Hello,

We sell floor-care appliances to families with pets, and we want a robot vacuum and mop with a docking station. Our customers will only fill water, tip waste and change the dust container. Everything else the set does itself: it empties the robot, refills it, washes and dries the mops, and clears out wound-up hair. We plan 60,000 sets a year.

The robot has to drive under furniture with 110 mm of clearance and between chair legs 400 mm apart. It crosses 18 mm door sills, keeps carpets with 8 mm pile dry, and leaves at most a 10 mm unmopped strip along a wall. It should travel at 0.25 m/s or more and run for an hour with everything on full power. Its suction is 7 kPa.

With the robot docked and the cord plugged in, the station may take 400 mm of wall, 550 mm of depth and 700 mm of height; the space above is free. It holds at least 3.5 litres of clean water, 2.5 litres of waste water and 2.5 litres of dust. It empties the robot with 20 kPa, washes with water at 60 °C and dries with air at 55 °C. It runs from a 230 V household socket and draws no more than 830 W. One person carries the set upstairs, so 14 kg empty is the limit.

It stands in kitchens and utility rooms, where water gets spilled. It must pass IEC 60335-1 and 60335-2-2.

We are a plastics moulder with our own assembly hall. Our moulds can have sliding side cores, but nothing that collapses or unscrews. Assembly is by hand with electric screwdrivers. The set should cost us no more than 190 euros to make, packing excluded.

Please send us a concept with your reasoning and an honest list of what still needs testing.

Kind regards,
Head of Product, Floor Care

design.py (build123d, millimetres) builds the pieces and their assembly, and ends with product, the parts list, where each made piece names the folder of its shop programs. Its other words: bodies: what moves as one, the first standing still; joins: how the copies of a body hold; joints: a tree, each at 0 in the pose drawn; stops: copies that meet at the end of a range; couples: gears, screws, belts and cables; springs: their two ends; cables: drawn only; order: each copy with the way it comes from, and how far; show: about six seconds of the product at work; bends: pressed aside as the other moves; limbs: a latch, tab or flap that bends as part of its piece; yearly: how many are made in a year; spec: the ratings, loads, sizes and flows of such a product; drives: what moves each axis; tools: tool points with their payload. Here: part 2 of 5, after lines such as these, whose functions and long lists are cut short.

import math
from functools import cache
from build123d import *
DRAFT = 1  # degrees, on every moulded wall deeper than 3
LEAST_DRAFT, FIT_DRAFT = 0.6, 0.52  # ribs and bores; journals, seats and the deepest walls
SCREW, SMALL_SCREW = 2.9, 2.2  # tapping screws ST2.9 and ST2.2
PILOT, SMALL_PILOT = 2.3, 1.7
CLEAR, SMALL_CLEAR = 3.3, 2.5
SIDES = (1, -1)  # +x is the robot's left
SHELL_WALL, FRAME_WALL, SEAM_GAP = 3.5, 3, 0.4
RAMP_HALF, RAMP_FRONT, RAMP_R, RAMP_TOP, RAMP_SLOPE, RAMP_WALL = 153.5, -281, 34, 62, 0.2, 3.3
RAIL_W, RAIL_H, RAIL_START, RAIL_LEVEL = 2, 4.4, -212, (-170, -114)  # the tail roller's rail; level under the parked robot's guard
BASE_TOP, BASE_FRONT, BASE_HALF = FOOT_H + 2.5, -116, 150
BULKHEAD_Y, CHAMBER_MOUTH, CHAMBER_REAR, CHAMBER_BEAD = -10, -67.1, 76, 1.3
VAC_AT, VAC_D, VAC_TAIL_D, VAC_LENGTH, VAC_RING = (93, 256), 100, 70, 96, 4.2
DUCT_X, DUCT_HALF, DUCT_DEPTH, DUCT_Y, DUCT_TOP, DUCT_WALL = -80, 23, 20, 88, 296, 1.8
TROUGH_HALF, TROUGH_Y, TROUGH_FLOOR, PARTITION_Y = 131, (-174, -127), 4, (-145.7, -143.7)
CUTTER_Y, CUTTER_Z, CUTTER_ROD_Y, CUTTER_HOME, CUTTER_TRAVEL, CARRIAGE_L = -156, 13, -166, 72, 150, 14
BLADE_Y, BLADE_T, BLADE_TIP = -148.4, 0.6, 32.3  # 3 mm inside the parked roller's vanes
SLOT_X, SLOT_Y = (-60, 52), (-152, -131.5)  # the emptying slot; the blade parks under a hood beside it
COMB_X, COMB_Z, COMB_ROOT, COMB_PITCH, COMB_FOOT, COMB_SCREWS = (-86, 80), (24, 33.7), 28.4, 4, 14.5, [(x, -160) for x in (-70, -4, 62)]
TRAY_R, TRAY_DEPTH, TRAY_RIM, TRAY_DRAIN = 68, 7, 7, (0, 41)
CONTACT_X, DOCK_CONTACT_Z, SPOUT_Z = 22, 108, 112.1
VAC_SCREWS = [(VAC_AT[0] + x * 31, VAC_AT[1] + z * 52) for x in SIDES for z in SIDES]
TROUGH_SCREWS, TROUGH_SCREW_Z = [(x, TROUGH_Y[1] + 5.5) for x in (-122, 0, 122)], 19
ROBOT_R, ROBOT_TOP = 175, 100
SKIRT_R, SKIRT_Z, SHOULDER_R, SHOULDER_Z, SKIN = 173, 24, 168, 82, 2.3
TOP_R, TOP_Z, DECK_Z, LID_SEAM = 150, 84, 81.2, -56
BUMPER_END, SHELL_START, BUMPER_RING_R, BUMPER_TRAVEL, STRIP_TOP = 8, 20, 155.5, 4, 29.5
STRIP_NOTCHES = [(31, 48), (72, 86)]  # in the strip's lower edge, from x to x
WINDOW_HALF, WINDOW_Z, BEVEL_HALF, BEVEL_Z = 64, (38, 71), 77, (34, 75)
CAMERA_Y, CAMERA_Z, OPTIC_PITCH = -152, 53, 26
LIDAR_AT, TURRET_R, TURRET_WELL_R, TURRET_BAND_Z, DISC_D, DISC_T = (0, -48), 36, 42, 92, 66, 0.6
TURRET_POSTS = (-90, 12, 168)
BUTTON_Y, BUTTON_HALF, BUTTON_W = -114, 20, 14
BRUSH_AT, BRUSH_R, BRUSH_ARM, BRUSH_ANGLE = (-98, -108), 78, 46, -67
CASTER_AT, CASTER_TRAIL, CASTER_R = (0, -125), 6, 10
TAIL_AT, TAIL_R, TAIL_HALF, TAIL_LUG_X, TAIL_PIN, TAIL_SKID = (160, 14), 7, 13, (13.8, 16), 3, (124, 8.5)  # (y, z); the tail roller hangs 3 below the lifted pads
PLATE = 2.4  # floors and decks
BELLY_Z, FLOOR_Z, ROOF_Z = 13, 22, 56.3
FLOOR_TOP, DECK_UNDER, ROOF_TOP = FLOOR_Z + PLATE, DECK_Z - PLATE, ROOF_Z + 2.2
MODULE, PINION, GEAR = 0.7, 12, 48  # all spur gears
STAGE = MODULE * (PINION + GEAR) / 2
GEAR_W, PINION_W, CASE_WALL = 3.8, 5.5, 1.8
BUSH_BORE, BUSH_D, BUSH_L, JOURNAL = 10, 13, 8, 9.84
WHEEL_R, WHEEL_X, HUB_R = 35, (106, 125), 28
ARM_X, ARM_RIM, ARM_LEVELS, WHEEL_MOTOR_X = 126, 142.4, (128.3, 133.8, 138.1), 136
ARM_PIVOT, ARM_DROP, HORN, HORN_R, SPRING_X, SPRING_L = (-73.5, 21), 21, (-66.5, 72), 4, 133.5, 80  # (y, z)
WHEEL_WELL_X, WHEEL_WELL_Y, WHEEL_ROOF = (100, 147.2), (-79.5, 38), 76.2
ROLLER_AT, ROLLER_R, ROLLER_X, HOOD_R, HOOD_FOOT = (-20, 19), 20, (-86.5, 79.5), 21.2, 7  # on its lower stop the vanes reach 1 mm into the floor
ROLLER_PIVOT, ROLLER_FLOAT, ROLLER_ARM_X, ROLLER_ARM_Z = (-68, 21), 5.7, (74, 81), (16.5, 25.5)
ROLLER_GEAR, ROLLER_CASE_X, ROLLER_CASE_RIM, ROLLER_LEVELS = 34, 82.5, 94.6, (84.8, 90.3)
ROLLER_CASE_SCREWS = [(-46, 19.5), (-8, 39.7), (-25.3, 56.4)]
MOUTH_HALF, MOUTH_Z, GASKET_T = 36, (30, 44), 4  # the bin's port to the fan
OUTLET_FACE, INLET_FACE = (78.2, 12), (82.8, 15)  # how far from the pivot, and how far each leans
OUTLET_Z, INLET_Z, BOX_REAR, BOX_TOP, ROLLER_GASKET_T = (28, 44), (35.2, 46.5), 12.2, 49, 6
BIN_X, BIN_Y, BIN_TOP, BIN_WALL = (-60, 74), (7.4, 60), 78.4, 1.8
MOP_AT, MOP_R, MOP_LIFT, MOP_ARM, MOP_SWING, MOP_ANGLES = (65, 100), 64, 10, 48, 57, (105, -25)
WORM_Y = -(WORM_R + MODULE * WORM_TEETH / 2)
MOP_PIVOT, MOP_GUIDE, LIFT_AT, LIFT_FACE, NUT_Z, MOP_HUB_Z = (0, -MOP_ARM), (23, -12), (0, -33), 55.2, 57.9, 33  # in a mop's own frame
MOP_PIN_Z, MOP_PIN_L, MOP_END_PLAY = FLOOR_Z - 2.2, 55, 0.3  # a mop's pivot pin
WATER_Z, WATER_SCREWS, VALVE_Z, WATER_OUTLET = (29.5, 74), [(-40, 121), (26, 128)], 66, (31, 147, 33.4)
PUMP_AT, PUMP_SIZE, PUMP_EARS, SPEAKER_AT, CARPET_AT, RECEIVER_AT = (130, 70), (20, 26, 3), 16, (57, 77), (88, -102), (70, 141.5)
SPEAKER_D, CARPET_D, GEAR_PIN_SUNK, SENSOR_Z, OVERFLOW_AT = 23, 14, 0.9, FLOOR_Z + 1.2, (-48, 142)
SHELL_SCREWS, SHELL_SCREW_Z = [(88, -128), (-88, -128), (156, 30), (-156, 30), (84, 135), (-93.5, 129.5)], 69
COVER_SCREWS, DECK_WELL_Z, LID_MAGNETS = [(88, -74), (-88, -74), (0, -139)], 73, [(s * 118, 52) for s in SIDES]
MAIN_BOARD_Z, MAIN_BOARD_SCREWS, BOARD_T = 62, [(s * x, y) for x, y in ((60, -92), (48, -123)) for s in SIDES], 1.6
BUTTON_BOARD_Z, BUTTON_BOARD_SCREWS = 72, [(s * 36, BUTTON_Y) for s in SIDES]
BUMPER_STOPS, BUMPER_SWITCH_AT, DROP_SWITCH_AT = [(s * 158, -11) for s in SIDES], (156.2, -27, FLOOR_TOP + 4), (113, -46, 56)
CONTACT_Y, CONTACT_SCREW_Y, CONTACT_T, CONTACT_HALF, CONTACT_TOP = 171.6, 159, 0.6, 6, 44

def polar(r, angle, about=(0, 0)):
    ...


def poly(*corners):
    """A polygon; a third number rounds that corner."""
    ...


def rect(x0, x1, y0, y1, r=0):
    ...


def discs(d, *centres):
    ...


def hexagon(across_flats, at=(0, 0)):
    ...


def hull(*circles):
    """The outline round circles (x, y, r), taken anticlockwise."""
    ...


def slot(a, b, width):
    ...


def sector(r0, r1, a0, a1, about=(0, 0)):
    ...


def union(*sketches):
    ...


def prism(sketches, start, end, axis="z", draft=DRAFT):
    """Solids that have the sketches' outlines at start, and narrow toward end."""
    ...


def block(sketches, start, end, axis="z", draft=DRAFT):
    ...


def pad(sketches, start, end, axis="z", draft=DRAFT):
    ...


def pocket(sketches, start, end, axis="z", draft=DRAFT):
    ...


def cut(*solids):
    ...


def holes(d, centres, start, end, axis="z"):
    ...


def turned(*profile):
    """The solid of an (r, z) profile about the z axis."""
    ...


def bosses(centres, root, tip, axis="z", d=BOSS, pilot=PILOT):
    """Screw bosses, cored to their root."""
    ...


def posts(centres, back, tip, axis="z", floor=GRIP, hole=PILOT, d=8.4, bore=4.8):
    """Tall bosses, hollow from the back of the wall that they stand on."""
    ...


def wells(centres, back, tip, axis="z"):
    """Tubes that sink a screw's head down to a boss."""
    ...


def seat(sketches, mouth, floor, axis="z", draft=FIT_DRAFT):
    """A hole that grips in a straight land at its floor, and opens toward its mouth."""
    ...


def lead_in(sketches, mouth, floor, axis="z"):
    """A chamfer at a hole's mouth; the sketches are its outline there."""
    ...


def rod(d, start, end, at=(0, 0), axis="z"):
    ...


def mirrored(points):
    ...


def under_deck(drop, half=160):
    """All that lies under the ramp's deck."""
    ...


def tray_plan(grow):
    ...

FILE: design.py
def make_port_seal():  # takes a tank's spigot above, and an 8 or a 6 mm hose in its stepped bore
    with BuildPart() as part:
        add(turned((3.6, -14), (4.95, -14), (4.95, -5), (8.2, -2.6), (9.2, -0.1), (8.55, -0.1), (8.55, FRAME_WALL), (10.5, FRAME_WALL), (10.5, FRAME_WALL + 2), (7.6, FRAME_WALL + 2), (6.3, FRAME_WALL + 0.2), (6.3, -1),
                   (2.7, -3.2), (2.7, -8.5), (3.6, -9)))
    return part.part


def make_motor_housing():
    wall, step, end = 2.2, VAC_RING + 47, VAC_LENGTH + 2 * VAC_RING
    r, tail = VAC_D / 2 + 1.6, VAC_TAIL_D / 2 + 4
    ears = [(x - VAC_AT[0], z - VAC_AT[1]) for x, z in VAC_SCREWS]
    with BuildPart() as part:
        add(turned((r, 0), (r + wall, 0), (r + wall - 0.9, step + wall, 3), (tail + wall, step + wall), (tail + wall - 0.9, end + wall, 3), (0, end + wall), (0, end), (tail - 0.9, end, 1), (tail, step), (r - 0.9, step, 1)))
        pad([slot((x, y), (x * 0.9, y * 0.9), 10) - discs(2 * r + 1) for x, y in ears], 0, 2.5)
        holes(CLEAR, ears, 0, 2.5)
        pad(discs(38.1) - discs(35), end, end - 2.5)
        pocket([sector(tail + 4, r - 3, a + 4, a + 41) for a in range(0, 360, 45)], step, step + wall)
        pocket([sector(5, 17, a + 10, a + 80) for a in range(0, 360, 90)], end, end + wall)
    return part.part


def make_motor_ring():
    with BuildPart() as part:
        with BuildSketch():
            Circle(VAC_TAIL_D / 2)
            Circle(19, mode=Mode.SUBTRACT)
        extrude(amount=5)
    return part.part


def make_motor_filter():
    with BuildPart() as part:
        pad(rect(-19, 17, -21, 21, 4), 0, 8, draft=0)
    return part.part


def make_vent_foam():
    with BuildPart() as part:
        pad(rect(-37, 37, -37, 37, 5), 0, 8, draft=0)
    return part.part


def duct_side(inset, past=0):
    """The dust duct from the trough, under the tray and up to the bag."""
    low, mouth, snout = BASE_TOP + 0.2, TROUGH_Y[1] - 2 - past, CHAMBER_REAR - 9 - past
    out, inner = DUCT_Y + DUCT_DEPTH - inset, DUCT_Y + inset
    return poly((mouth, low + inset), (out, low + inset, DUCT_DEPTH + 5 - inset), (out, DUCT_TOP - inset, DUCT_DEPTH + 5 - inset), (snout, DUCT_TOP - inset),
                (snout, DUCT_TOP - DUCT_DEPTH + inset), (inner, DUCT_TOP - DUCT_DEPTH + inset, 5 + inset), (inner, low + DUCT_DEPTH - inset, 5 + inset), (mouth, low + DUCT_DEPTH - inset))


@cache
def duct_half():
    with BuildPart() as part:
        pad(duct_side(0), 0, DUCT_HALF, "x")
        pad(rect(CHAMBER_REAR + FRAME_WALL, CHAMBER_REAR + FRAME_WALL + 2, DUCT_TOP - DUCT_DEPTH - 3, DUCT_TOP + 3), 0, DUCT_HALF + 3, "x", LEAST_DRAFT)
        pocket(duct_side(DUCT_WALL, 2), 0, DUCT_HALF - DUCT_WALL, "x")
    return part.part


def make_duct_left():  # its tongue locates the halves and melts in the weld
    with BuildPart() as part:
        add(duct_half())
        pad(duct_side(DUCT_WALL / 2) - duct_side(DUCT_WALL, 2), 0, -1, "x")
    return part.part


def make_duct_right():
    with BuildPart() as part:
        add(duct_half().mirror(Plane.YZ))
        pocket(duct_side(DUCT_WALL / 2 - 0.03, 2), 0, -1, "x")
    return part.part


def make_tray():  # in the parked robot's frame; its rim stands above the cloths and holds 250 ml
    wall, floor = 2, -TRAY_DEPTH
    with BuildPart() as part:
        pad(tray_plan(0), TRAY_RIM, floor - wall, draft=2)
        pocket(tray_plan(-wall), TRAY_RIM, floor, draft=2)
        # washboard ribs, on which the sprung pads are pressed
        pad([slot(polar(16, a, c), polar(58, a, c), 2) for c in mirrored([MOP_AT]) for a in range(30, 360, 60)], floor - 0.5, 0, draft=2)
        pad(discs(10, TRAY_DRAIN), floor - 1, floor - 11)
        pocket(discs(7, TRAY_DRAIN), floor - 11, floor - wall, draft=LEAST_DRAFT)
        pocket(discs(6.6, TRAY_DRAIN) - rect(-0.6, 0.6, 0, 99), floor, floor - wall)  # a bar across the drain catches hair
        # over that bar the tail roller's rail runs on, until the wheels carry the tail
        front = MOP_AT[1] - TRAY_R + wall / 2
        rail = poly((front, floor), (front + 35, floor), (front + 34, TRAY_RIM - 2), (front + 26, TRAY_RIM), (front, TRAY_RIM))
        add(block(rail, -5, 5, "x", 0) & block(rect(-0.75, 0.75, 0, 99), TRAY_RIM, floor, draft=-LEAST_DRAFT))
    return part.part


CUTTER_ENDS = (CUTTER_HOME - CUTTER_TRAVEL - CARRIAGE_L / 2, CUTTER_HOME + CARRIAGE_L / 2)
CUTTER_MOTOR_X = CUTTER_ENDS[1] + 12


def make_trough():
    (front, rear), wall = TROUGH_Y, 2
    with BuildPart() as part:
        pad(rect(-TROUGH_HALF, TROUGH_HALF, front, rear, 4), 32, TROUGH_FLOOR - wall)
        pad([slot((x, y), (x, y - 6), 9) for x, y in TROUGH_SCREWS], TROUGH_SCREW_Z, TROUGH_SCREW_Z - 2.4)
        pad([rect(x - 4.5, x + 4.5, rear - 1.5, rear + 0.3) for x, y in TROUGH_SCREWS], TROUGH_SCREW_Z, 32, draft=LEAST_DRAFT)
        pocket(rect(wall - TROUGH_HALF, TROUGH_HALF - wall, front + wall, rear - wall, 2), 32, TROUGH_FLOOR)
        # a partition keeps the dust's way apart from the screw and the rod; in the slot it rises to guard the blade
        partition = rect(wall - TROUGH_HALF - 0.5, CUTTER_ENDS[1] + 2.6, *PARTITION_Y) + rect(CUTTER_ENDS[1] + 0.6, CUTTER_ENDS[1] + 2.6, PARTITION_Y[0], rear - wall + 0.5)
        wall_up = block(partition, TROUGH_FLOOR, BLADE_TIP - 1.3, draft=FIT_DRAFT)
        add(wall_up)
        add(under_deck(RAMP_WALL + 0.02), mode=Mode.INTERSECT)
        add(wall_up & block(rect(SLOT_X[0] + 0.4, SLOT_X[1] - 0.4, front, rear), 20, 40))
        holes(CLEAR, TROUGH_SCREWS, TROUGH_SCREW_Z - 2.4, TROUGH_SCREW_Z)
        pocket(rect(DUCT_X - DUCT_HALF - 0.3, DUCT_X + DUCT_HALF + 0.3, rear - 4, rear + 1), BASE_TOP, 35, draft=-DRAFT)
        pocket(rect(104, 110, rear - 4, rear + 1), 21, 35, draft=-DRAFT)  # lead of the motor
        # end walls for the rod and the screw, and the motor's cradle
        ends = [rect(x + way * 0.1, x + way * 2.4, front + 1.2, PARTITION_Y[0] + 1) for x, way in zip(CUTTER_ENDS, (-1, 1))]
        pad(ends, CUTTER_Z + 4, TROUGH_FLOOR - 0.5, draft=-LEAST_DRAFT)
        pocket([poly((y - w / 2, CUTTER_Z - w / 2, w / 2 - 0.1), (y + w / 2, CUTTER_Z - w / 2, w / 2 - 0.1), (y + w / 2 + 0.1, 20), (y - w / 2 - 0.1, 20)) for y, w in ((CUTTER_Y, 4.3), (CUTTER_ROD_Y, 3))], CUTTER_ENDS[0] - 4, CUTTER_ENDS[1] + 4, "x", 0)
        bosses(CUTTER_SCREWS, TROUGH_FLOOR, CUTTER_Z - 1, d=5.4, pilot=SMALL_PILOT)
    return part.part


CUTTER_SCREWS = [(CUTTER_MOTOR_X + x, CUTTER_Y + 11) for x in (5, 19)]
BLADE_SCREW, BLADE_HALF, BLADE_FOOT, BLADE_BEVEL = (0, CUTTER_Z + 7.5), 6.5, CUTTER_Z + 4.8, 25


def make_carriage():
    half, face = CARRIAGE_L / 2, BLADE_Y - BLADE_T / 2
    with BuildPart() as part:
        tubes = [discs(8.6, (CUTTER_Y, CUTTER_Z)), discs(7, (CUTTER_ROD_Y, CUTTER_Z)), rect(CUTTER_Y, CUTTER_ROD_Y, CUTTER_Z - 1, CUTTER_Z + 1)]
        upright = [rect(face - 4.6, face + 0.03, CUTTER_Z, BLADE_SCREW[1] + 3), rect(face - 1, face + 1.4, BLADE_FOOT - 1.6, BLADE_FOOT)]
        for section in tubes + upright:
            pad(section, -half, half, "x", FIT_DRAFT)
        pad(discs(11.2, (CUTTER_Y, CUTTER_Z)), -half, 4.8 - half, "x")
        seat(hexagon(7.05, (CUTTER_Y, CUTTER_Z)), -half, 3.2 - half, "x")
        pocket(discs(4.8, (CUTTER_Y, CUTTER_Z)), half, -half, "x", LEAST_DRAFT)
        seat(discs(3.25, (CUTTER_ROD_Y, CUTTER_Z)), half, -half, "x")
        holes(SMALL_PILOT, [BLADE_SCREW], face + 0.1, face - 4.7, "y")
    return part.part


def blade_outline():
    return [(-BLADE_HALF, BLADE_FOOT), (BLADE_HALF, BLADE_FOOT), (BLADE_HALF, COMB_Z[0]), (BLADE_HALF - 1.2, BLADE_TIP), (1.2 - BLADE_HALF, BLADE_TIP), (-BLADE_HALF, COMB_Z[0])]


def blade_edges():
    outline = blade_outline()
    return outline[2:4], outline[4:6]


def make_blade():
    with BuildPart() as part:
        pad(poly(*blade_outline()), 0, BLADE_T)
        holes(SMALL_CLEAR - 0.1, [BLADE_SCREW], 0, BLADE_T)
        # both flanks are bevelled, since it cuts both ways; the flat face runs on the comb
        for a, b in blade_edges():
            along = (Vector(b) - Vector(a)).normalized()
            with BuildSketch(Plane(Vector(a) - along * 0.5, x_dir=(-along.Y, along.X, 0), z_dir=along)):
                Polygon((0, 0), (2, 2 * math.tan(math.radians(BLADE_BEVEL))), (-1, 2), (-1, 0), align=None)
            extrude(amount=math.dist(a, b) + 1, dir=along, mode=Mode.SUBTRACT)
    return part.part


def comb_teeth():
    """Both flanks of each tooth."""
    return [(x, x + COMB_PITCH / 2) for x in range(SLOT_X[0] + 1, SLOT_X[1] - 1, COMB_PITCH)]


COMB_Y, COMB_BEND, COMB_PLAY = BLADE_Y - BLADE_T / 2, 1, 0.8  # its face; the holes' play sets it against the blade


def make_comb():  # foot on z = 0, face on y = 0; the reversing roller and the suction draw hair into its teeth
    t, (root, tip) = BLADE_T, (z - COMB_Z[0] for z in (COMB_ROOT, COMB_Z[1]))
    with BuildPart() as part:
        pad(poly((-COMB_FOOT, 0), (0, 0, COMB_BEND + t), (0, root), (-t, root), (-t, t, COMB_BEND), (-COMB_FOOT, t)), *COMB_X, "x", 0)
        pad([rect(a, b, root, tip) for a, b in comb_teeth()], 0, -t, "y")
        holes(SMALL_SCREW + COMB_PLAY, [(x, y - COMB_Y) for x, y in COMB_SCREWS], 0, t)
    return part.part


def make_spout():  # its tip seals in the robot's refill valve
    with BuildPart() as part:
        add(turned((1.5, -8), (2.6, -8), (3.2, -5), (4.1, -2.55), (3.55, -2.55), (3.55, 0), (5.5, 0), (5.5, 2), (3.2, 2), (2.45, 18.3), (1.7, 21.5), (1.1, 21.5)))
    return part.part


# ---------------------------------------------------------------- robot: skin
def skin_r(z):
    """Radius of the leaning side wall."""
    return SKIRT_R + (SHOULDER_R - SKIRT_R) * (z - SKIRT_Z) / (SHOULDER_Z - SKIRT_Z)


def skin_cone(inset, low=15, high=90):
    return turned((0, low), (skin_r(low) - inset, low), (skin_r(high) - inset, high), (0, high))


def between_y(y0, y1):
    return block(rect(-200, 200, y0, y1), 0, 110, draft=0)


def rear_slide_holes():
    """Exhaust slots, refill port and the dock receiver's eye."""
    vents = [slot((x, 48), (x, 70), 2.6) for x in range(38, 63, 6)]
    return [*vents, discs(13, (0, VALVE_Z)), slot(*[(RECEIVER_AT[0] + s * 2, 38) for s in SIDES], 7)]


def turret_screws():
    return [polar(39.2, a, LIDAR_AT) for a in (-90, 30, 150)]


def mop_place(side):
    """Frame of the left (1) or right (-1) mop: origin on its spindle."""
    return Location((side * MOP_AT[0], MOP_AT[1], 0), (0, 0, MOP_ANGLES[side < 0]))


def on_mop(side, point):
    return tuple((mop_place(side) * Pos(point)).position)[:2]


def button_outline(grow):
    return slot((-BUTTON_HALF, BUTTON_Y), (BUTTON_HALF, BUTTON_Y), BUTTON_W + 2 * grow)


BUTTON_ROOT = BUTTON_Y - 16


def button_arms(grow):
    """The two arms on which the button springs."""
    return [rect(s * (10 - grow), s * (14 + grow), BUTTON_ROOT - grow, BUTTON_Y) for s in SIDES]


def button_root(grow):
    """The bar that joins them, held between deck and top cover."""
    return rect(-BUTTON_HALF - grow, BUTTON_HALF + grow, BUTTON_ROOT - 15 - grow, BUTTON_ROOT + grow, 2)

def make_upper_shell():
    rim, recess = SKIRT_Z - 0.8, TOP_R + 0.4
    wall = turned((skin_r(rim) - SKIN, rim), (SKIRT_R - 1.2, rim), (skin_r(rim + 5), rim + 5), (skin_r(SHOULDER_Z + 0.6), SHOULDER_Z + 0.6, 1.5), (recess, TOP_Z), (recess, DECK_UNDER + 1),
                  (recess + 3, DECK_UNDER + 1), (recess + 3.2, TOP_Z - SKIN - 0.2), (skin_r(SHOULDER_Z - 2) - SKIN, SHOULDER_Z - 1.6))
    pivots = [on_mop(s, MOP_PIVOT) for s in SIDES]
    with BuildPart() as part:
        pad(discs(320) & rect(-200, 200, -200, SHELL_START + 1), DECK_UNDER, DECK_Z)
        pad(discs(2 * recess + 6), DECK_UNDER, DECK_Z)
        behind = lambda depth: block(rect(-200, 200, SHELL_START, SHELL_START + depth), TOP_Z + 1, 0, draft=FIT_DRAFT)
        add(wall & behind(200))
        # end walls behind the bumper's gaps
        ends = [poly((s * 164.4, rim), (s * 170.5, rim), (s * 165.5, SHOULDER_Z), (s * 152, SHOULDER_Z + 0.5), (s * 152, DECK_UNDER), (s * 161, DECK_UNDER - 2)) for s in SIDES]
        add([end & behind(2.8) for end in prism(ends, SHELL_START - 1, SHELL_START + 4, "y", 0)])
        pocket(rear_slide_holes(), 146, 180, "y", 0)
        pocket([rect(s * CONTACT_X - CONTACT_HALF - 0.9, s * CONTACT_X + CONTACT_HALF + 0.9, 164, 180) for s in SIDES], rim - 1, CONTACT_TOP + 1)
        # the deck under the lids
        pocket([discs(68, LIDAR_AT), rect(BIN_X[0] - 0.6, BIN_X[1] + 0.6, BIN_Y[0] - 0.6, BIN_Y[1] + 0.6, 4), union(button_outline(2), *button_arms(0.5))], DECK_UNDER, DECK_Z)
        wells(COVER_SCREWS + turret_screws(), DECK_Z, DECK_WELL_Z)
        pocket(button_root(0.15), DECK_Z, DECK_Z - 0.9)
        bosses(SHELL_SCREWS[:2], DECK_UNDER + 0.5, SHELL_SCREW_Z)
        bosses(SHELL_SCREWS[2:], DECK_Z + 0.3, SHELL_SCREW_Z)
        bosses(BUTTON_BOARD_SCREWS, DECK_UNDER, BUTTON_BOARD_Z + BOARD_T, d=5.4, pilot=SMALL_PILOT)
        thrust = MOP_PIN_Z + MOP_PIN_L + MOP_END_PLAY  # the right socket's floor holds the swinging mop down against its pad's spring
        for pivot, root, floor in zip(pivots, (DECK_Z + 0.3, DECK_UNDER), (DECK_Z + 0.3, thrust)):
            pad(discs(8.8, pivot), MOP_TOP + MOP_LIFT, root + 0.3, draft=-DRAFT)
            pocket(discs(5.1, pivot), floor, MOP_TOP + MOP_LIFT, draft=-LEAST_DRAFT)
        pocket(discs(5.1, pivots[1]), DECK_Z, thrust + PLATE)
        pad(discs(13, *LID_MAGNETS), DECK_UNDER + 0.5, 74.4)
        holes(9.6, LID_MAGNETS, DECK_Z, 79)
        holes(6.1, LID_MAGNETS, 79, 76)
    return part.part


def top_plate():
    return turned((0, DECK_Z + 0.1), (TOP_R, DECK_Z + 0.1), (TOP_R, TOP_Z, 0.8), (0, TOP_Z))


def make_top_cover():
    with BuildPart() as part:
        add(top_plate() & between_y(-200, LID_SEAM - 0.2))
        pocket([discs(2 * TURRET_WELL_R, LIDAR_AT), button_outline(0.3)], DECK_Z, TOP_Z)
        pad(discs(6.4, *COVER_SCREWS), DECK_Z + 0.5, DECK_WELL_Z + PLATE)
        holes(PILOT, COVER_SCREWS, DECK_WELL_Z, TOP_Z - 1.1)
    return part.part


def make_lid():
    with BuildPart() as part:
        add(top_plate() & between_y(LID_SEAM + 0.2, 200))
        pocket(discs(2 * TURRET_WELL_R, LIDAR_AT), DECK_Z, TOP_Z)
        tongue = slot(LIDAR_AT, (0, 8), 95) - slot(LIDAR_AT, (0, 8), 93)
        pocket(tongue & rect(-60, 60, LIDAR_AT[1] + 6, 80), TOP_Z, TOP_Z - 0.3)
        pocket(rect(-14, 14, TOP_R - 3.5, TOP_R + 5, 3), DECK_Z, TOP_Z)  # finger notch and magnet seats
        pad(discs(9.2, *LID_MAGNETS), DECK_Z + 0.5, 79.1)
        holes(6.1, LID_MAGNETS, 79.1, 82.1)
    return part.part


def make_button():
    under = DECK_Z - 0.9
    with BuildPart() as part:
        pad(button_outline(0), under, TOP_Z)
        pad(union(button_outline(1.5), *button_arms(0), button_root(0)), under, DECK_Z + 0.1)
        pocket(button_outline(-1.5), under, TOP_Z - 1.6)
        holes(6.7, COVER_SCREWS[2:], under, DECK_Z + 0.1)
        pad(discs(3, *[(x, BUTTON_Y) for x in BUTTON_KEYS]), TOP_Z - 1, BUTTON_BOARD_Z + BOARD_T + KEY_H)
    return part.part


BUTTON_KEYS, KEY_H = (-17, 0, 17), 5.2  # the plungers end 0.2 over the keys


def window_outline(grow):
    return rect(-WINDOW_HALF - grow, WINDOW_HALF + grow, WINDOW_Z[0] - grow, WINDOW_Z[1] + grow, 5 + grow)


def window_recess():
    """The bevelled hollow round the window, and the window's hole."""
    depth, over = 2.2, 1.5
    (low, high), (z0, z1) = WINDOW_Z, BEVEL_Z
    ring = turned((skin_r(low) - depth, low - 0.3), (skin_r(z0) + over, z0 - 2.5), (185, z0 - 2.5), (185, z1 + 2.5), (skin_r(z1) + over, z1 + 2.5), (skin_r(high) - depth, high + 0.3))
    at = lambda x, inset: (x, -math.sqrt((skin_r(30) - inset) ** 2 - x * x))
    (xa, ya), (xb, yb) = at(WINDOW_HALF + 2, depth), at(BEVEL_HALF + 1, 0)
    beyond = [(xa - 2 * (xb - xa), ya - 2 * (yb - ya)), (xb + (xb - xa), yb + (yb - ya))]
    keep = [poly((s * beyond[0][0], beyond[0][1]), (s * beyond[1][0], beyond[1][1]), (s * 110, -100), (s * 70, -100)) for s in SIDES]
    lean = math.degrees(math.atan((SKIRT_R - SHOULDER_R) / (SHOULDER_Z - SKIRT_Z)))
    ends = [block(k, 30, 80, draft=lean) for k in keep]
    return (ring & block(rect(-BEVEL_HALF - 1.5, BEVEL_HALF + 1.5, z0 - 0.6, z1 + 0.6, 10), -200, -130, "y", 0)) - ends + block(window_outline(0), -190, -148, "y", 0)


WINDOW_SEAT = 3.1  # the wall is thicker round the window


def make_bumper():
    foot, ring = SKIRT_Z + 1.5, DECK_Z + 0.3
    with BuildPart() as part:
        add(turned((skin_r(foot) - SKIN, foot), (skin_r(foot), foot), (skin_r(SHOULDER_Z + 0.6), SHOULDER_Z + 0.6, 1.5), (BUMPER_RING_R, TOP_Z + 0.2, 0.6), (BUMPER_RING_R, ring + 0.3), (skin_r(ring) - SKIN, ring - 0.6)))
        add((skin_cone(1, foot, ring) - skin_cone(WINDOW_SEAT)) & block(rect(-116, 116, -200, -100), ring, foot - 1, draft=LEAST_DRAFT))
        add(between_y(-200, BUMPER_END), mode=Mode.INTERSECT)
        cut(window_recess())
    return part.part


def make_bumper_strip():
    foot, lip = SKIRT_Z + 1.5, (FLOOR_Z - 2.5, FLOOR_Z - 0.3)
    with BuildPart() as part:
        add(turned((163, lip[0] + 0.6), (166, lip[0] + 0.6), (ROBOT_R - 1.5, SKIRT_Z - 0.6), (ROBOT_R, SKIRT_Z + 1), (ROBOT_R - 0.7, STRIP_TOP), (skin_r(foot) + 0.1, STRIP_TOP), (skin_r(foot), foot),
                   (skin_r(foot) - SKIN, foot), (169, lip[1] + 1.6), (168.6, lip[1]), (163, lip[1])))
        add(block(poly((-200, 0), (BUMPER_END, 0), (BUMPER_END, STRIP_TOP + 0.1, 3.5), (-200, STRIP_TOP + 0.1)), -200, 200, "x", 0), mode=Mode.INTERSECT)
        cut(block(discs(2 * 167), lip[0], lip[1] + 0.1) & block([rect(s * x0, s * x1, -175, -130) for x0, x1 in STRIP_NOTCHES for s in SIDES], lip[0], lip[1] + 0.1))
        # lugs with the slots that bound its travel, and the tabs that press the switches
        pad([rect(x - 6, x + 7, y - 11, y + 7, 3) if x > 0 else rect(x - 7, x + 6, y - 11, y + 7, 3) for x, y in BUMPER_STOPS], *lip)
        head, play = 2.78, 0.35  # a stop screw's radius, and room beside it for the mouldings' shrinkage
        pocket([rect(x - head - play, x + head + play, y - BUMPER_TRAVEL - head, y + head, 2.5) for x, y in BUMPER_STOPS], lip[0] - 0.1, lip[1] + 0.1)
        pad([rect(s * 161.8, s * 165, BUMPER_SWITCH_AT[1] - 10.8, BUMPER_SWITCH_AT[1] - 8.4) for s in SIDES], lip[1] - 1, BUMPER_SWITCH_AT[2] + 6)
    return part.part


def make_window():  # dark polycarbonate that passes the line lasers' infrared
    wall, back = 1.6, CAMERA_Y + 2
    inside = skin_cone(WINDOW_SEAT + 0.02)
    with BuildPart() as part:
        add((inside - skin_cone(WINDOW_SEAT + wall)) & block(window_outline(4.5), -190, -140, "y", 0))
        add(inside & block(window_outline(0.6 + wall), -172, back + wall, "y", 2))
        pocket(window_outline(0.6), -172, back, "y", 2)
        pocket([rect(-35.6, 35.6, CAMERA_Z - 14, CAMERA_Z + 14, 3), *[rect(s * 42, s * 49, CAMERA_Z - 11, CAMERA_Z + 11, 1.5) for s in SIDES]], back, back + wall, "y")
    return part.part


def make_turret_cap():  # about the lidar's axis
    top, ring = ROBOT_TOP - DISC_T, (DECK_Z, DECK_Z + 1.8)
    screws = [(x - LIDAR_AT[0], y - LIDAR_AT[1]) for x, y in turret_screws()]
    with BuildPart() as part:
        add(turned((TURRET_R - 2, TURRET_BAND_Z), (TURRET_R, TURRET_BAND_Z), (TURRET_R - 1.6, ROBOT_TOP - 0.2, 0.7), (DISC_D / 2 + 0.1, ROBOT_TOP - 0.2), (DISC_D / 2 + 0.1, top), (0, top), (0, top - 2), (TURRET_R - 3.2, top - 2)))
        pad(discs(2 * TURRET_WELL_R - 0.6) - discs(2 * TURRET_R + 1), *ring)
        post = turned((TURRET_R - 1.7, ring[0]), (TURRET_R - 0.15, ring[0]), (TURRET_R, TURRET_BAND_Z), (TURRET_R - 1.9, TURRET_BAND_Z)) & block(rect(25, 45, -2.7, 2.7), ring[0], 95, draft=-DRAFT)
        buttress = turned((TURRET_R - 1, ring[0]), (TURRET_R + 2, ring[0]), (TURRET_R + 1.8, ring[1]), (TURRET_R, TURRET_BAND_Z), (TURRET_R - 1, TURRET_BAND_Z)) & block(rect(25, 45, -2.2, 2.2), ring[0], 95, draft=0)
        with Locations(*[Rot(0, 0, a) for a in TURRET_POSTS]):
            add([post, buttress])
        pad(discs(5.4, *screws), ring[0], DECK_WELL_Z + PLATE)
        seat(discs(SMALL_PILOT, *screws), DECK_WELL_Z, DECK_WELL_Z + 8.4)
    return part.part


def make_turret_disc():
    with BuildPart() as part:
        with BuildSketch():
            Circle(DISC_D / 2)
        extrude(amount=DISC_T)
    return part.part


def make_side_brush():
    top, foot = 15.5, 8
    arm = poly((6, 10.2), (22, 10.2), (BRUSH_ARM + 3, 7.4), (BRUSH_ARM + 3, 10), (22, 12.4), (6, 12.4))
    with BuildPart() as part:
        add(turned((0, foot + 2.4), (3.2, foot + 2.4), (3.3, foot), (8.5, foot), (10.5, 11.3), (10.3, top), (8.6, top), (8.5, 11.5), (5, 11.5), (4.8, top), (0, top)))
        with PolarLocations(0, 3):
            add(block(arm, -1.6, 1.6, "y", 0) - block(discs(17.2), 11.5, top, draft=0))
        pocket(rect(-2.55, 2.55, -2.55, 2.55), top, foot + 4.2, draft=0)
        holes(CLEAR, [(0, 0)], foot, top)
    return part.part


def make_tuft():  # nylon bristles, fanning out; the floor bends their tips
    root = (BRUSH_ARM - 5, 8.21)
    with BuildPart() as part:
        with BuildSketch(Plane.XZ):
            add(poly(root, (BRUSH_ARM + 3, 7.39), (BRUSH_ARM + 3, 6), (root[0], 6.8)))
        extrude(amount=1.5, both=True)
        for k in range(-2, 3):
            with BuildSketch(Plane.YZ.offset(BRUSH_ARM + 2.5)):
                with Locations((0.58 * k, 6.7)):
                    Rectangle(0.5, 1.2)
            with BuildSketch(Plane.YZ.offset(BRUSH_ARM + 16)):
                with Locations((1.0 * k, 2.4)):
                    Rectangle(0.5, 1)
            with BuildSketch(Plane.YZ.offset(BRUSH_R)):
                with Locations((1.9 * k, -0.15)):
                    Rectangle(0.5, 0.8)
            loft()
    return part.part


CASTER_BORE = 2.92  # grips the 3 mm axle


def make_caster_fork():  # about the swivel axis
    top, cheek = FLOOR_Z + 2, 7.8
    bowl = lambda inset: turned((0, 4.5 + inset), (15.6 - inset, 4.5 + inset, 10 - inset), (17 - inset, top), (0, top))
    with BuildPart() as part:
        add(bowl(0))
        pad(discs(39), top - 2.4, top)
        add(bowl(2) - block(rect(-cheek - 2, cheek + 2, -30, 30), top, 0, draft=-LEAST_DRAFT), mode=Mode.SUBTRACT)
        pocket(rect(-cheek - 0.2, cheek + 0.2, -30, 30), 0, top - 2.4, draft=LEAST_DRAFT)
        bosses([(0, 0)], top - 1, top + 6, d=8, pilot=3.96)
        holes(CASTER_BORE, [(CASTER_TRAIL, CASTER_R)], -20, 20, "x")
    return part.part


def make_caster_roller():
    with BuildPart() as part:
        with BuildSketch(Plane.XZ):
            with BuildLine():
                ThreePointArc((CASTER_R - 1.2, -7), (CASTER_R, 0), (CASTER_R - 1.2, 7))
                Polyline((CASTER_R - 1.2, 7), (7, 7), (6.8, 1), (3.6, 1), (3.4, 7.4), (1.66, 7.4), (1.6, 1), (1.6, -1), (1.66, -7.4), (3.4, -7.4), (3.6, -1), (6.8, -1), (7, -7), (CASTER_R - 1.2, -7))
            make_face()
        revolve(axis=Axis.Z)
    return part.part


def make_tail_roller():  # lifts the tail as the robot backs up the ramp, while the sprung wheels drive
    bore, seat, hub, web = TAIL_PIN / 2 - 0.02, 5.5, 3.2, 1  # a straight seat for the grooved middle third of a pin ISO 8742
    half = [(TAIL_R - 0.15, TAIL_HALF), (TAIL_R - 1.6, TAIL_HALF), (TAIL_R - 1.75, web), (hub, web), (hub - 0.15, TAIL_HALF + 0.4), (bore + 0.45, TAIL_HALF + 0.4), (bore + 0.35, seat + 0.6), (bore, seat)]
    with BuildPart() as part:
        add(turned((TAIL_R, 0), *half, *[(r, -z) for r, z in reversed(half)]))
    return part.part


# ---------------------------------------------------------------- robot: gears
def teeth(count, shift=0.0, backlash=0.07, about=(0, 0), angle=0):
    """Involute outline, 20 degrees, with one tooth at the angle."""
    pitch = MODULE * count / 2
    base, tip, root = pitch * math.cos(math.radians(20)), pitch + MODULE * (1 + shift) - 0.04, pitch - MODULE * (1.25 - shift)
    involute = lambda r: math.tan(a := math.acos(min(base / r, 1))) - a
    half = lambda r: math.degrees((MODULE * (math.pi / 2 + 2 * shift * math.tan(math.radians(20))) - backlash) / (2 * pitch) + involute(pitch) - involute(r))
    low = max(base, root)
    radii = (low, low + 0.4 * (tip - low), tip)
    with BuildSketch() as sketch:
        with BuildLine():
            for k in range(count):
                at, after = angle + 360 * k / count, angle + 360 * (k + 1) / count
                for s in SIDES:
                    ThreePointArc(*[polar(r, at + s * half(r), about) for r in radii])
                Line(polar(tip, at - half(tip), about), polar(tip, at + half(tip), about))
                gap = [polar(low, at + half(low), about), polar(root, at + half(low), about), polar(root, after - half(low), about), polar(low, after - half(low), about)]
                Polyline(*gap) if low > root else Line(*gap[1:3])
        make_face()
    return sketch.sketch


SHIFT = 0.3  # pinions are cut plus, wheels minus


def meshed(follower_at, follower_angle, follower_teeth, driver_at, driver_teeth):
    """The angle at which a driver's teeth lie in its follower's gaps."""
    way = math.degrees(math.atan2(driver_at[1] - follower_at[1], driver_at[0] - follower_at[0]))
    return way + 180 + (way - follower_angle) * follower_teeth / driver_teeth + 180 / driver_teeth


@cache
def make_cluster_gear():  # pinion below z = 0, wheel above
    with BuildPart() as part:
        pad(teeth(GEAR, -SHIFT), 0, GEAR_W, draft=0)
        pad(teeth(PINION, SHIFT), -PINION_W, 0, draft=0)
        pocket(discs(27) - discs(6), GEAR_W, 2)
        holes(2.2, [(0, 0)], -PINION_W, GEAR_W)
    return part.part


def output_gear(count):
    """Gear above z = 0; below it the journal and an 8 mm hexagon."""
    with BuildPart() as part:
        pad(teeth(count, -SHIFT), 0, 5, draft=0)
        pocket(discs(MODULE * count - 6.6) - discs(9.4), 5, 2.4)
        pad(discs(JOURNAL), 0, -BUSH_L - 0.5, draft=FIT_DRAFT)
        pad(hexagon(8), -BUSH_L - 0.5, -BUSH_L - 7.5, draft=FIT_DRAFT)
        pocket(discs(5.1), 5, -BUSH_L + 0.5, draft=LEAST_DRAFT)
        holes(PILOT, [(0, 0)], 0, -BUSH_L - 7.5)
    return part.part


def make_wheel_gear():
    return output_gear(GEAR)


def make_roller_gear():
    return output_gear(ROLLER_GEAR)


def make_bush():  # oil-filled bronze
    with BuildPart() as part:
        with BuildSketch():
            Circle(BUSH_D / 2 + 0.045)
            Circle(BUSH_BORE / 2 - 0.03, mode=Mode.SUBTRACT)
        extrude(amount=BUSH_L)
    return part.part


# ---------------------------------------------------------------- robot: wheel modules
AXLE = (0, WHEEL_R)
THIRD_AT = polar(STAGE, 180, AXLE)
SECOND_AT = polar(STAGE, 150, THIRD_AT)
WHEEL_MOTOR_AT = polar(STAGE, 225, SECOND_AT)
ARM_SCREWS, ARM_POST_D = [(-38, 19), (20.8, 40), (-61, 47.5)], 5.4
CASE_R = MODULE * (GEAR + 2) / 2 + 0.6 + CASE_WALL
DROP_PEG = (-67.2, 64)


def dropped(point):
    """Where a point of the arm lies with the wheel hanging."""
    y, z = point[0] - ARM_PIVOT[0], point[1] - ARM_PIVOT[1]
    return polar(math.hypot(y, z), math.degrees(math.atan2(z, y)) - ARM_DROP, ARM_PIVOT)


def arm_outline(inset):
    return hull((*AXLE, CASE_R - inset), (*SECOND_AT, CASE_R - inset), (*WHEEL_MOTOR_AT, 14.4 - inset), (*THIRD_AT, CASE_R - inset))


def wheel_motor_screws():
    return [polar(8.5, a, WHEEL_MOTOR_AT) for a in (135, 315)]


@cache
def make_left_arm():
    floor, web = ARM_X + CASE_WALL, ARM_X + 3.4
    with BuildPart() as part:
        pad(arm_outline(0), ARM_X, ARM_RIM, "x", 0.8)
        # horn for the spring, and the pivot's sleeve
        pad([hull((*HORN, HORN_R), (*ARM_PIVOT, 4.2), (-58, 46, 8))], ARM_X, web, "x")
        pocket(arm_outline(CASE_WALL + 0.1), floor, ARM_RIM, "x", -0.8)
        pad(discs(3.6, HORN), web, SPRING_X + 4, "x")
        pad(discs(3.6, DROP_PEG), ARM_X, ARM_X - 9, "x")
        pad(discs(8.4, ARM_PIVOT), ARM_X, WHEEL_WELL_X[0] + 4, "x", LEAST_DRAFT)
        for end in (WHEEL_WELL_X[0] + 4, web):
            pocket(discs(4.14, ARM_PIVOT), (WHEEL_WELL_X[0] + 4 + web) / 2, end, "x", -FIT_DRAFT)
        # the motor's pocket
        pad(discs(28, WHEEL_MOTOR_AT), ARM_X, WHEEL_MOTOR_X + 1.7, "x", 0.8)
        pocket(discs(25, WHEEL_MOTOR_AT), ARM_X, WHEEL_MOTOR_X, "x", 1.2)
        holes(10.4, [WHEEL_MOTOR_AT], WHEEL_MOTOR_X, WHEEL_MOTOR_X + 2, "x")
        holes(2.8, wheel_motor_screws(), WHEEL_MOTOR_X, WHEEL_MOTOR_X + 2, "x")
        # seats of the bush and the pins, and bosses for the cover
        pad(discs(17, AXLE), floor, ARM_LEVELS[0] - 0.3 - BUSH_L, "x")
        seat(discs(BUSH_D, AXLE), floor, ARM_LEVELS[0] - 0.3 - BUSH_L, "x", 1.1)
        lead_in(discs(BUSH_D + 1, AXLE), floor, ARM_X, "x")
        pad(discs(6, SECOND_AT), floor, ARM_LEVELS[2] - PINION_W - 0.3, "x")
        pad(discs(6, THIRD_AT), floor, ARM_LEVELS[0] - 0.3, "x")
        holes(1.98, [SECOND_AT, THIRD_AT], ARM_X + GEAR_PIN_SUNK, ARM_RIM, "x")
        posts(ARM_SCREWS, ARM_X, ARM_RIM, "x", floor=4.8, hole=SMALL_PILOT, d=ARM_POST_D, bore=2.6)
    return part.part


def make_right_arm():
    with BuildPart() as part:
        add(make_left_arm().mirror(Plane.YZ))
    return part.part


@cache
def make_left_arm_cover():
    with BuildPart() as part:
        pad(union(arm_outline(0), discs(6.4, *ARM_SCREWS)), ARM_RIM, ARM_RIM + CASE_WALL, "x")
        pad(discs(6, THIRD_AT), ARM_RIM, ARM_LEVELS[1] + GEAR_W + 0.3, "x")
        pad(discs(6, SECOND_AT), ARM_RIM, ARM_LEVELS[2] + GEAR_W + 0.3, "x")
        # stub axle in the wheel gear
        pad(discs(6.4, AXLE), ARM_RIM, ARM_LEVELS[0] + 5.3, "x", LEAST_DRAFT)
        rod(4.8, ARM_LEVELS[0] + 5.3, ARM_LEVELS[0] + 2.3, AXLE, "x")
        pocket(discs(2.6, AXLE), ARM_RIM + CASE_WALL, ARM_LEVELS[0] + 4, "x", LEAST_DRAFT)
        holes(1.98, [SECOND_AT, THIRD_AT], ARM_X, ARM_RIM + 0.6, "x")
        holes(SMALL_CLEAR, ARM_SCREWS, ARM_RIM, ARM_RIM + CASE_WALL, "x")
    return part.part


def make_right_arm_cover():
    with BuildPart() as part:
        add(make_left_arm_cover().mirror(Plane.YZ))
    return part.part


WHEEL_W = WHEEL_X[1] - WHEEL_X[0]
HUB_SEAT = ARM_LEVELS[0] - BUSH_L - 7.5 - WHEEL_X[0]  # where the gear's hexagon ends


def tyre_key():
    return rect(HUB_R - 1.2, HUB_R + 1.2, -1.2, 1.2)


def make_hub():  # open toward +z, where the arm lies
    floor = HUB_SEAT
    with BuildPart() as part:
        add(turned((1.65, floor - 2), (3.6, floor - 2), (3.8, 0), (HUB_R - 0.1, 0), (HUB_R + 0.1, WHEEL_W - 1.2), (HUB_R + 1.4, WHEEL_W - 1.2), (HUB_R + 1.4, WHEEL_W), (HUB_R - 1.8, WHEEL_W), (HUB_R - 2.1, 2),
                   (11.2, 2), (10.9, WHEEL_W - 1), (9.3, WHEEL_W - 1), (9, 2), (6.6, 2), (6.4, floor + 6.8), (1.65, floor + 6.8)))
        with PolarLocations(0, 6):
            add(block(rect(10, HUB_R - 1, -0.7, 0.7), 1.5, 10, draft=LEAST_DRAFT))
            add(block(tyre_key(), WHEEL_W - 1, 0, draft=LEAST_DRAFT))
        pocket(hexagon(8.1), floor + 7, floor, draft=FIT_DRAFT)
    return part.part


def make_tyre():  # two staggered rows of lugs
    lugs, middle = 20, WHEEL_W / 2
    with BuildPart() as part:
        with BuildSketch():
            Circle(WHEEL_R - 2.2)
            Circle(HUB_R - 0.8, mode=Mode.SUBTRACT)  # stretched on by 3 %
        extrude(amount=WHEEL_W - 1.2)
        with PolarLocations(0, 6):
            add(block(tyre_key(), 0, WHEEL_W, draft=0), mode=Mode.SUBTRACT)
        for start, end, offset in ((middle, 0, 0), (middle, WHEEL_W - 1.2, 180 / lugs)):
            pad([sector(WHEEL_R - 3, WHEEL_R, a - 5, a + 5) for a in (offset + 360 * k / lugs for k in range(lugs))], start, end, draft=0)
    return part.part


SPRING_D, SPRING_WIRE = 7, 0.75


def make_wheel_spring():  # hooked at both ends; 7.4 N at the wheel, so that it stays on its stop while the mops press
    with BuildPart() as part:
        with BuildSketch():
            Circle(SPRING_D / 2)
            Circle(SPRING_D / 2 - SPRING_WIRE, mode=Mode.SUBTRACT)
        extrude(amount=SPRING_L)
    return part.part


# ---------------------------------------------------------------- robot: roller unit
ROLLER_CLUSTER_AT = polar(MODULE * (PINION + ROLLER_GEAR) / 2, 123, ROLLER_AT)
ROLLER_MOTOR_AT = polar(STAGE, 123, ROLLER_CLUSTER_AT)
HOOD_X = (ROLLER_X[0] - 1, ROLLER_X[1] + 1.2)
CAP_X = HOOD_X[0] - 8
LATCHES, LATCH_Z = (-58, 56), 19


def hood_section(grow):
    (y, z), r = ROLLER_AT, HOOD_R + grow
    with BuildSketch() as sketch:
        with BuildLine():
            ThreePointArc(polar(r, 2, ROLLER_AT), (y, z + r), polar(r, 178, ROLLER_AT))
            Polyline(polar(r, 178, ROLLER_AT), (y - r - 0.4, HOOD_FOOT), (y + r + 0.4, HOOD_FOOT), polar(r, 2, ROLLER_AT))
        make_face()
    return sketch.sketch


def mouth(grow=0):
    return rect(-MOUTH_HALF - grow, MOUTH_HALF + grow, MOUTH_Z[0] - grow, MOUTH_Z[1] + grow, 3)


def port(heights):
    return rect(-MOUTH_HALF, MOUTH_HALF, *heights, 1)


def face_plane(face, beyond=0):
    """The plane of the outlet or the inlet: y up along it, z away from the pivot."""
    reach, lean = face
    return Plane((0, *polar(reach + beyond, lean, ROLLER_PIVOT)), x_dir=(-1, 0, 0), z_dir=(0, *polar(1, lean)))


def before(face, beyond=0):
    """All that lies on the pivot's side of that plane."""
    return face_plane(face, beyond).location * block(rect(-150, 150, -80, 80), 0, -200, draft=0)


def frame_side_holes(side):
    """What the slide on that side of the frame's mould pierces: (sketches, from x, to x)."""
    pivot = ([discs(3.96, ROLLER_PIVOT)], side * ROLLER_ARM_X[1], side * ROLLER_ARM_X[0])
    return [pivot, *[([discs(SMALL_PILOT, p)], ROLLER_CASE_X, ROLLER_CASE_X - 6) for p in ROLLER_CASE_SCREWS[:2] if side > 0]]


def make_roller_frame():
    (y, z), wall = ROLLER_AT, CASE_WALL
    front, (near, far) = y - HOOD_R - wall, ROLLER_ARM_X
    ends = lambda grow: block(rect(HOOD_X[0] - grow, HOOD_X[1] + grow, -70, 30), HOOD_FOOT, 60, draft=LEAST_DRAFT)
    with BuildPart() as part:
        add(block(hood_section(wall), -100, 100, "x", 0) & ends(wall))
        pad(hood_section(wall), HOOD_X[1] + 0.6, ROLLER_CASE_X, "x")
        add(block(rect(-MOUTH_HALF - 6, MOUTH_HALF + 6, y - 4, BOX_REAR, 1), HOOD_FOOT, BOX_TOP, draft=LEAST_DRAFT) & before(OUTLET_FACE))
        pad(rect(CAP_X - wall, HOOD_X[0], y - 9, y + 9), HOOD_FOOT, z + 9)
        # arms to the pivots, lugs for the gear case, ledges for the guard's latches
        pad([rect(s * (far - 3), s * far, ROLLER_PIVOT[0], front + 1.4) for s in SIDES], *ROLLER_ARM_Z, draft=LEAST_DRAFT)
        pad([rect(s * near, s * far, ROLLER_PIVOT[0] - 4.4, ROLLER_PIVOT[0] + 4.4) for s in SIDES], *ROLLER_ARM_Z, draft=LEAST_DRAFT)
        nose = ROLLER_CASE_SCREWS[0][0] - 2.7
        lug = block(poly((nose + 0.15, HOOD_FOOT), (nose, ROLLER_ARM_Z[0]), (nose + 0.1, 23.5), (front + 1.2, 23.5), (front + 1.2, HOOD_FOOT)), -100, 100, "x", 0)
        add([lug & b for b in prism([rect(s * (ROLLER_CASE_X - 6), s * (ROLLER_CASE_X - 0.05), -60, 0) for s in SIDES], HOOD_FOOT, 30, draft=LEAST_DRAFT)])
        pad(rect(ROLLER_CASE_X - 6, ROLLER_CASE_X, ROLLER_CASE_SCREWS[1][0] - 2.7, ROLLER_CASE_SCREWS[1][0] + 2.7), 33, ROLLER_CASE_SCREWS[1][1] + 2.7, draft=LEAST_DRAFT)
        pad([rect(x - 6, x + 6, front - 1.3, y * 2 - front + 1.3) for x in LATCHES], HOOD_FOOT, LATCH_Z)
        cut(block(hood_section(0), -100, 100, "x", 0) & ends(0))
        cut(block(rect(-MOUTH_HALF - 3.8, MOUTH_HALF + 3.8, y - 2, BOX_REAR - 2.2), HOOD_FOOT, BOX_TOP - 2.4, draft=LEAST_DRAFT) & before(OUTLET_FACE, -2))
        pocket(rect(CAP_X, HOOD_X[0] + 2, y - 7.2, y + 7.2), HOOD_FOOT, z + 7.1, draft=LEAST_DRAFT)
        pocket(rect(HOOD_X[1] - 2, ROLLER_CASE_X + 1, y - 9.1, y + 9.1), HOOD_FOOT, z + 9, draft=LEAST_DRAFT)
        pocket(port(OUTLET_Z), BOX_REAR + 1, 3, "y", 0)
        for sketches, start, end in frame_side_holes(1) + frame_side_holes(-1):
            pocket(sketches, start, end, "x", 0)
    return part.part


def guard_window(grow):
    return rect(ROLLER_X[0] - 0.5 - grow, ROLLER_X[1] + 0.5 + grow, ROLLER_AT[0] - 16.5 - grow, ROLLER_AT[0] + 16.5 + grow, 2 + grow)


def make_roller_guard():
    y, foot = ROLLER_AT[0], HOOD_FOOT - 2.4
    ledge = HOOD_R + CASE_WALL + 1.3
    hook = [(ledge + 0.25, foot), (ledge + 1.75, foot), (ledge + 1.55, LATCH_Z + 3.2), (ledge + 0.5, LATCH_Z + 3.2), (ledge - 0.85, LATCH_Z + 0.8), (ledge - 0.85, LATCH_Z + 0.2), (ledge + 0.1, LATCH_Z + 0.2)]
    with BuildPart() as part:
        pad(poly((CAP_X - 1.8, y - 12), (-86, y - ledge - 1.75), (ROLLER_CASE_X - 0.3, y - ledge - 1.75, 3), (ROLLER_CASE_X - 0.3, y + ledge + 1.75, 3), (-86, y + ledge + 1.75), (CAP_X - 1.8, y + 12)), foot, HOOD_FOOT)
        pad(rect(-MOUTH_HALF - 6, MOUTH_HALF + 6, y, BOX_REAR, 1), foot, HOOD_FOOT)
        pocket(guard_window(0), foot, HOOD_FOOT)
        # its front edge slopes, and between the latches it runs up into a skid that rides over sills and the ramp's seal
        ahead = lambda *corners: poly(*[(y - ledge - u, foot + v) for u, v in corners])
        slopes = ahead((-1.4, 0), (2, 0), (2, 1.8))
        for start, end in ((CAP_X, LATCHES[0] - 6), (LATCHES[0] + 6, LATCHES[1] - 6), (LATCHES[1] + 6, ROLLER_CASE_X)):
            pocket(slopes, start, end, "x", 0)
        pocket(ahead((-1.4, 0), (6.7, 0), (6.7, 7)), LATCHES[0] + 6, LATCHES[1] - 6, "x", 0)
        skid = block(ahead((-1.4, 0), (6.7, 7), (6.7, 8.6), (5.3, 8.6), (-0.4, 3.4), (-0.4, 2.4), (-1.4, 2.4)), -60, 60, "x", 0)
        add(skid & block(rect(LATCHES[0] + 7, LATCHES[1] - 7, -60, 0), foot, 20))
        pocket([rect(x - 5, x + 5, y + s * (ledge - 1.6), y + s * (ledge + 0.25)) for x in LATCHES for s in SIDES], foot, HOOD_FOOT)
        for x in LATCHES:
            narrowing = block(rect(x - 4.5, x + 4.5, -60, 20), foot, 30)
            add([h & narrowing for h in prism([poly(*[(y + s * u, v) for u, v in hook]) for s in SIDES], x - 5, x + 5, "x", 0)])
        pad([rect(CAP_X + 1, HOOD_X[0] - 1, y + s * 4 - 0.8, y + s * 4 + 0.8) for s in SIDES], HOOD_FOOT, ROLLER_AT[1] - 7)
    return part.part


LIP_X, LIP_Y = (-84, 80), 2.8
LIP_SECTION = [(0, 0), (3.2, 0), (3.2, -1), (1, -1), (1, -4.4), (0, -4.4)]


def make_floor_lip():  # wipes the floor behind the roller, and keeps the suction on it
    with BuildPart() as part:
        pad(poly(*LIP_SECTION), *LIP_X, "x", 0)
    return part.part


def roller_case_outline(inset):
    outline = hull((*ROLLER_AT, 14.8 - inset), (*ROLLER_CLUSTER_AT, CASE_R - inset), (*ROLLER_MOTOR_AT, 13.4 - inset), (*polar(0.01, 213, ROLLER_CLUSTER_AT), CASE_R - inset))
    return outline - rect(-99, 99, 0, 4.6)  # a flat, level with the guard


def roller_motor_screws():
    return [polar(8, a, ROLLER_MOTOR_AT) for a in (33, 213)]

def make_roller_case():
    floor = ROLLER_CASE_X + CASE_WALL
    with BuildPart() as part:
        pad([roller_case_outline(0), discs(6.4, *ROLLER_CASE_SCREWS)], ROLLER_CASE_X, ROLLER_CASE_RIM, "x", LEAST_DRAFT)
        pocket(roller_case_outline(CASE_WALL), floor, ROLLER_CASE_RIM, "x", -LEAST_DRAFT)
        pad(discs(17, ROLLER_AT), floor, ROLLER_LEVELS[0] - 0.3 - BUSH_L, "x")
        pad(discs(6, ROLLER_CLUSTER_AT), floor, ROLLER_LEVELS[0] - 0.3, "x")
        seat(discs(BUSH_D, ROLLER_AT), floor, ROLLER_LEVELS[0] - 0.3 - BUSH_L, "x")
        lead_in(discs(BUSH_D + 1, ROLLER_AT), floor, ROLLER_CASE_X, "x")
        holes(1.98, [ROLLER_CLUSTER_AT], ROLLER_CASE_X + GEAR_PIN_SUNK, ROLLER_CASE_RIM, "x")
        holes(10.4, [ROLLER_MOTOR_AT], ROLLER_CASE_X, floor, "x")
        holes(2.8, roller_motor_screws(), ROLLER_CASE_X, floor, "x")
        pocket(discs(SMALL_CLEAR, *ROLLER_CASE_SCREWS[:2]), ROLLER_CASE_X, ROLLER_CASE_RIM, "x", -LEAST_DRAFT)
        pocket(discs(2.6, ROLLER_CASE_SCREWS[2]), ROLLER_CASE_RIM - 4.6, ROLLER_CASE_X, "x", -LEAST_DRAFT)
        holes(SMALL_PILOT, ROLLER_CASE_SCREWS[2:], ROLLER_CASE_X, ROLLER_CASE_RIM, "x")
    return part.part


def make_roller_case_cover():
    rim = ROLLER_CASE_RIM
    with BuildPart() as part:
        pad(union(roller_case_outline(0), discs(6.4, *ROLLER_CASE_SCREWS)), rim, rim + 1.6, "x")
        pad(discs(6, ROLLER_CLUSTER_AT), rim, ROLLER_LEVELS[1] + GEAR_W + 0.3, "x")
        holes(1.98, [ROLLER_CLUSTER_AT], ROLLER_CASE_X, rim + 0.9, "x")
        holes(SMALL_CLEAR, ROLLER_CASE_SCREWS, rim, rim + 1.6, "x")
    return part.part


ROLLER_L, CORE_R = ROLLER_X[1] - ROLLER_X[0], 11.5
ROLLER_DOG = ROLLER_LEVELS[0] - BUSH_L - 0.8 - ROLLER_X[0]


def make_roller_core():  # idle end at z = 0
    with BuildPart() as part:
        add(turned((1.98, 0), (4, 0), (4.2, 8), (CORE_R - 2.6, 8), (CORE_R - 2.5, 0), (CORE_R - 0.7, 0), (CORE_R + 0.9, ROLLER_L), (CORE_R - 1.1, ROLLER_L), (CORE_R - 2.7, 10), (1.98, 10)))
    return part.part


def make_roller_socket():  # the hexagon end that the gear drives
    dog = ROLLER_DOG
    bore = lambda z: CORE_R - 2.7 + 1.6 * (z - 10) / (ROLLER_L - 10) - 0.08
    with BuildPart() as part:
        add(turned((0, dog - 9.5), (bore(dog - 9.5), dog - 9.5), (bore(dog), dog), (bore(dog) - 1.6, dog), (bore(dog - 9.5) - 1.7, dog - 7.5), (7.2, dog - 7.5), (7, dog), (0, dog)))
        pocket(hexagon(7.95), dog - 7.5, dog, draft=-7)  # flared, so that the roller tilts out
    return part.part


def make_roller_sleeve():  # four vanes, each a V, open at its point for the ramp's rail
    middle, twist, gap = ROLLER_L / 2, 30, RAIL_W / 2 + 1.5
    with BuildPart() as part:
        add(turned((CORE_R - 0.9, 0), (CORE_R + 1.3, 0), (CORE_R + 2.9, ROLLER_L), (CORE_R + 0.7, ROLLER_L)))
        vane = rect(CORE_R + 1.1, ROLLER_R - 0.05, -0.7, 0.7).face()
        for way in SIDES:
            half = Solid.extrude_linear_with_rotation(Pos(0, 0, middle + way * gap) * Rot(0, 0, -twist / 2) * vane, (0, 0, middle + way * gap), (0, 0, way * (middle - gap - 0.5)), way * twist)
            with PolarLocations(0, 4):
                add(half)
    return part.part


def make_roller_cap():  # holds the idle end's bearing
    with BuildPart() as part:
        pad(rect(-7, 7, -7, 7, 2), 7, 0, draft=LEAST_DRAFT)
        holes(8.96, [(0, 0)], 7, 2.6)
        holes(6.6, [(0, 0)], 2.6, 1.4)
    return part.part


def make_roller_gasket():  # soft foam with a slip film on the side of the bin
    with BuildPart() as part:
        pad(rect(-MOUTH_HALF - 6, MOUTH_HALF + 6, -15.5, 12, 2) - rect(-MOUTH_HALF, MOUTH_HALF, -9.5, 6, 1), 0, ROLLER_GASKET_T, draft=0)
    return part.part


def make_port_gasket():
    with BuildPart() as part:
        pad(mouth(5) - mouth(), 0, GASKET_T, draft=0)
    return part.part


# ---------------------------------------------------------------- robot: mops, in their own frame
MOP_TRAY, MOP_TOP, MOP_KEY_Y = 8, 58, WORM_Y - 8.5
CRADLE_D, CRADLE_BEVEL = 27.8, 1.4
SWING_PIVOT = on_mop(-1, MOP_PIVOT)
SWING_MOTOR_AT = polar(STAGE, -90, SWING_PIVOT)
SWING_SCREWS = [(SWING_MOTOR_AT[0] + s * 9, SWING_MOTOR_AT[1] - 4.5) for s in SIDES]
BRACKET_Z, BRACKET_FLOOR = (FLOOR_TOP + 0.2, FLOOR_TOP + 3.2), FLOOR_TOP + 1.4  # the lift motor and the guide pin stand on that floor


def mop_outline(inset):
    return hull((*MOP_PIVOT, 6.2 - inset), (*MOP_GUIDE, 5.6 - inset), (0, 0, 18.6 - inset))


def n20_outline(grow, at=LIFT_AT):
    return rect(at[0] - 6 - grow, at[0] + 6 + grow, at[1] - 5 - grow, at[1] + 5 + grow)
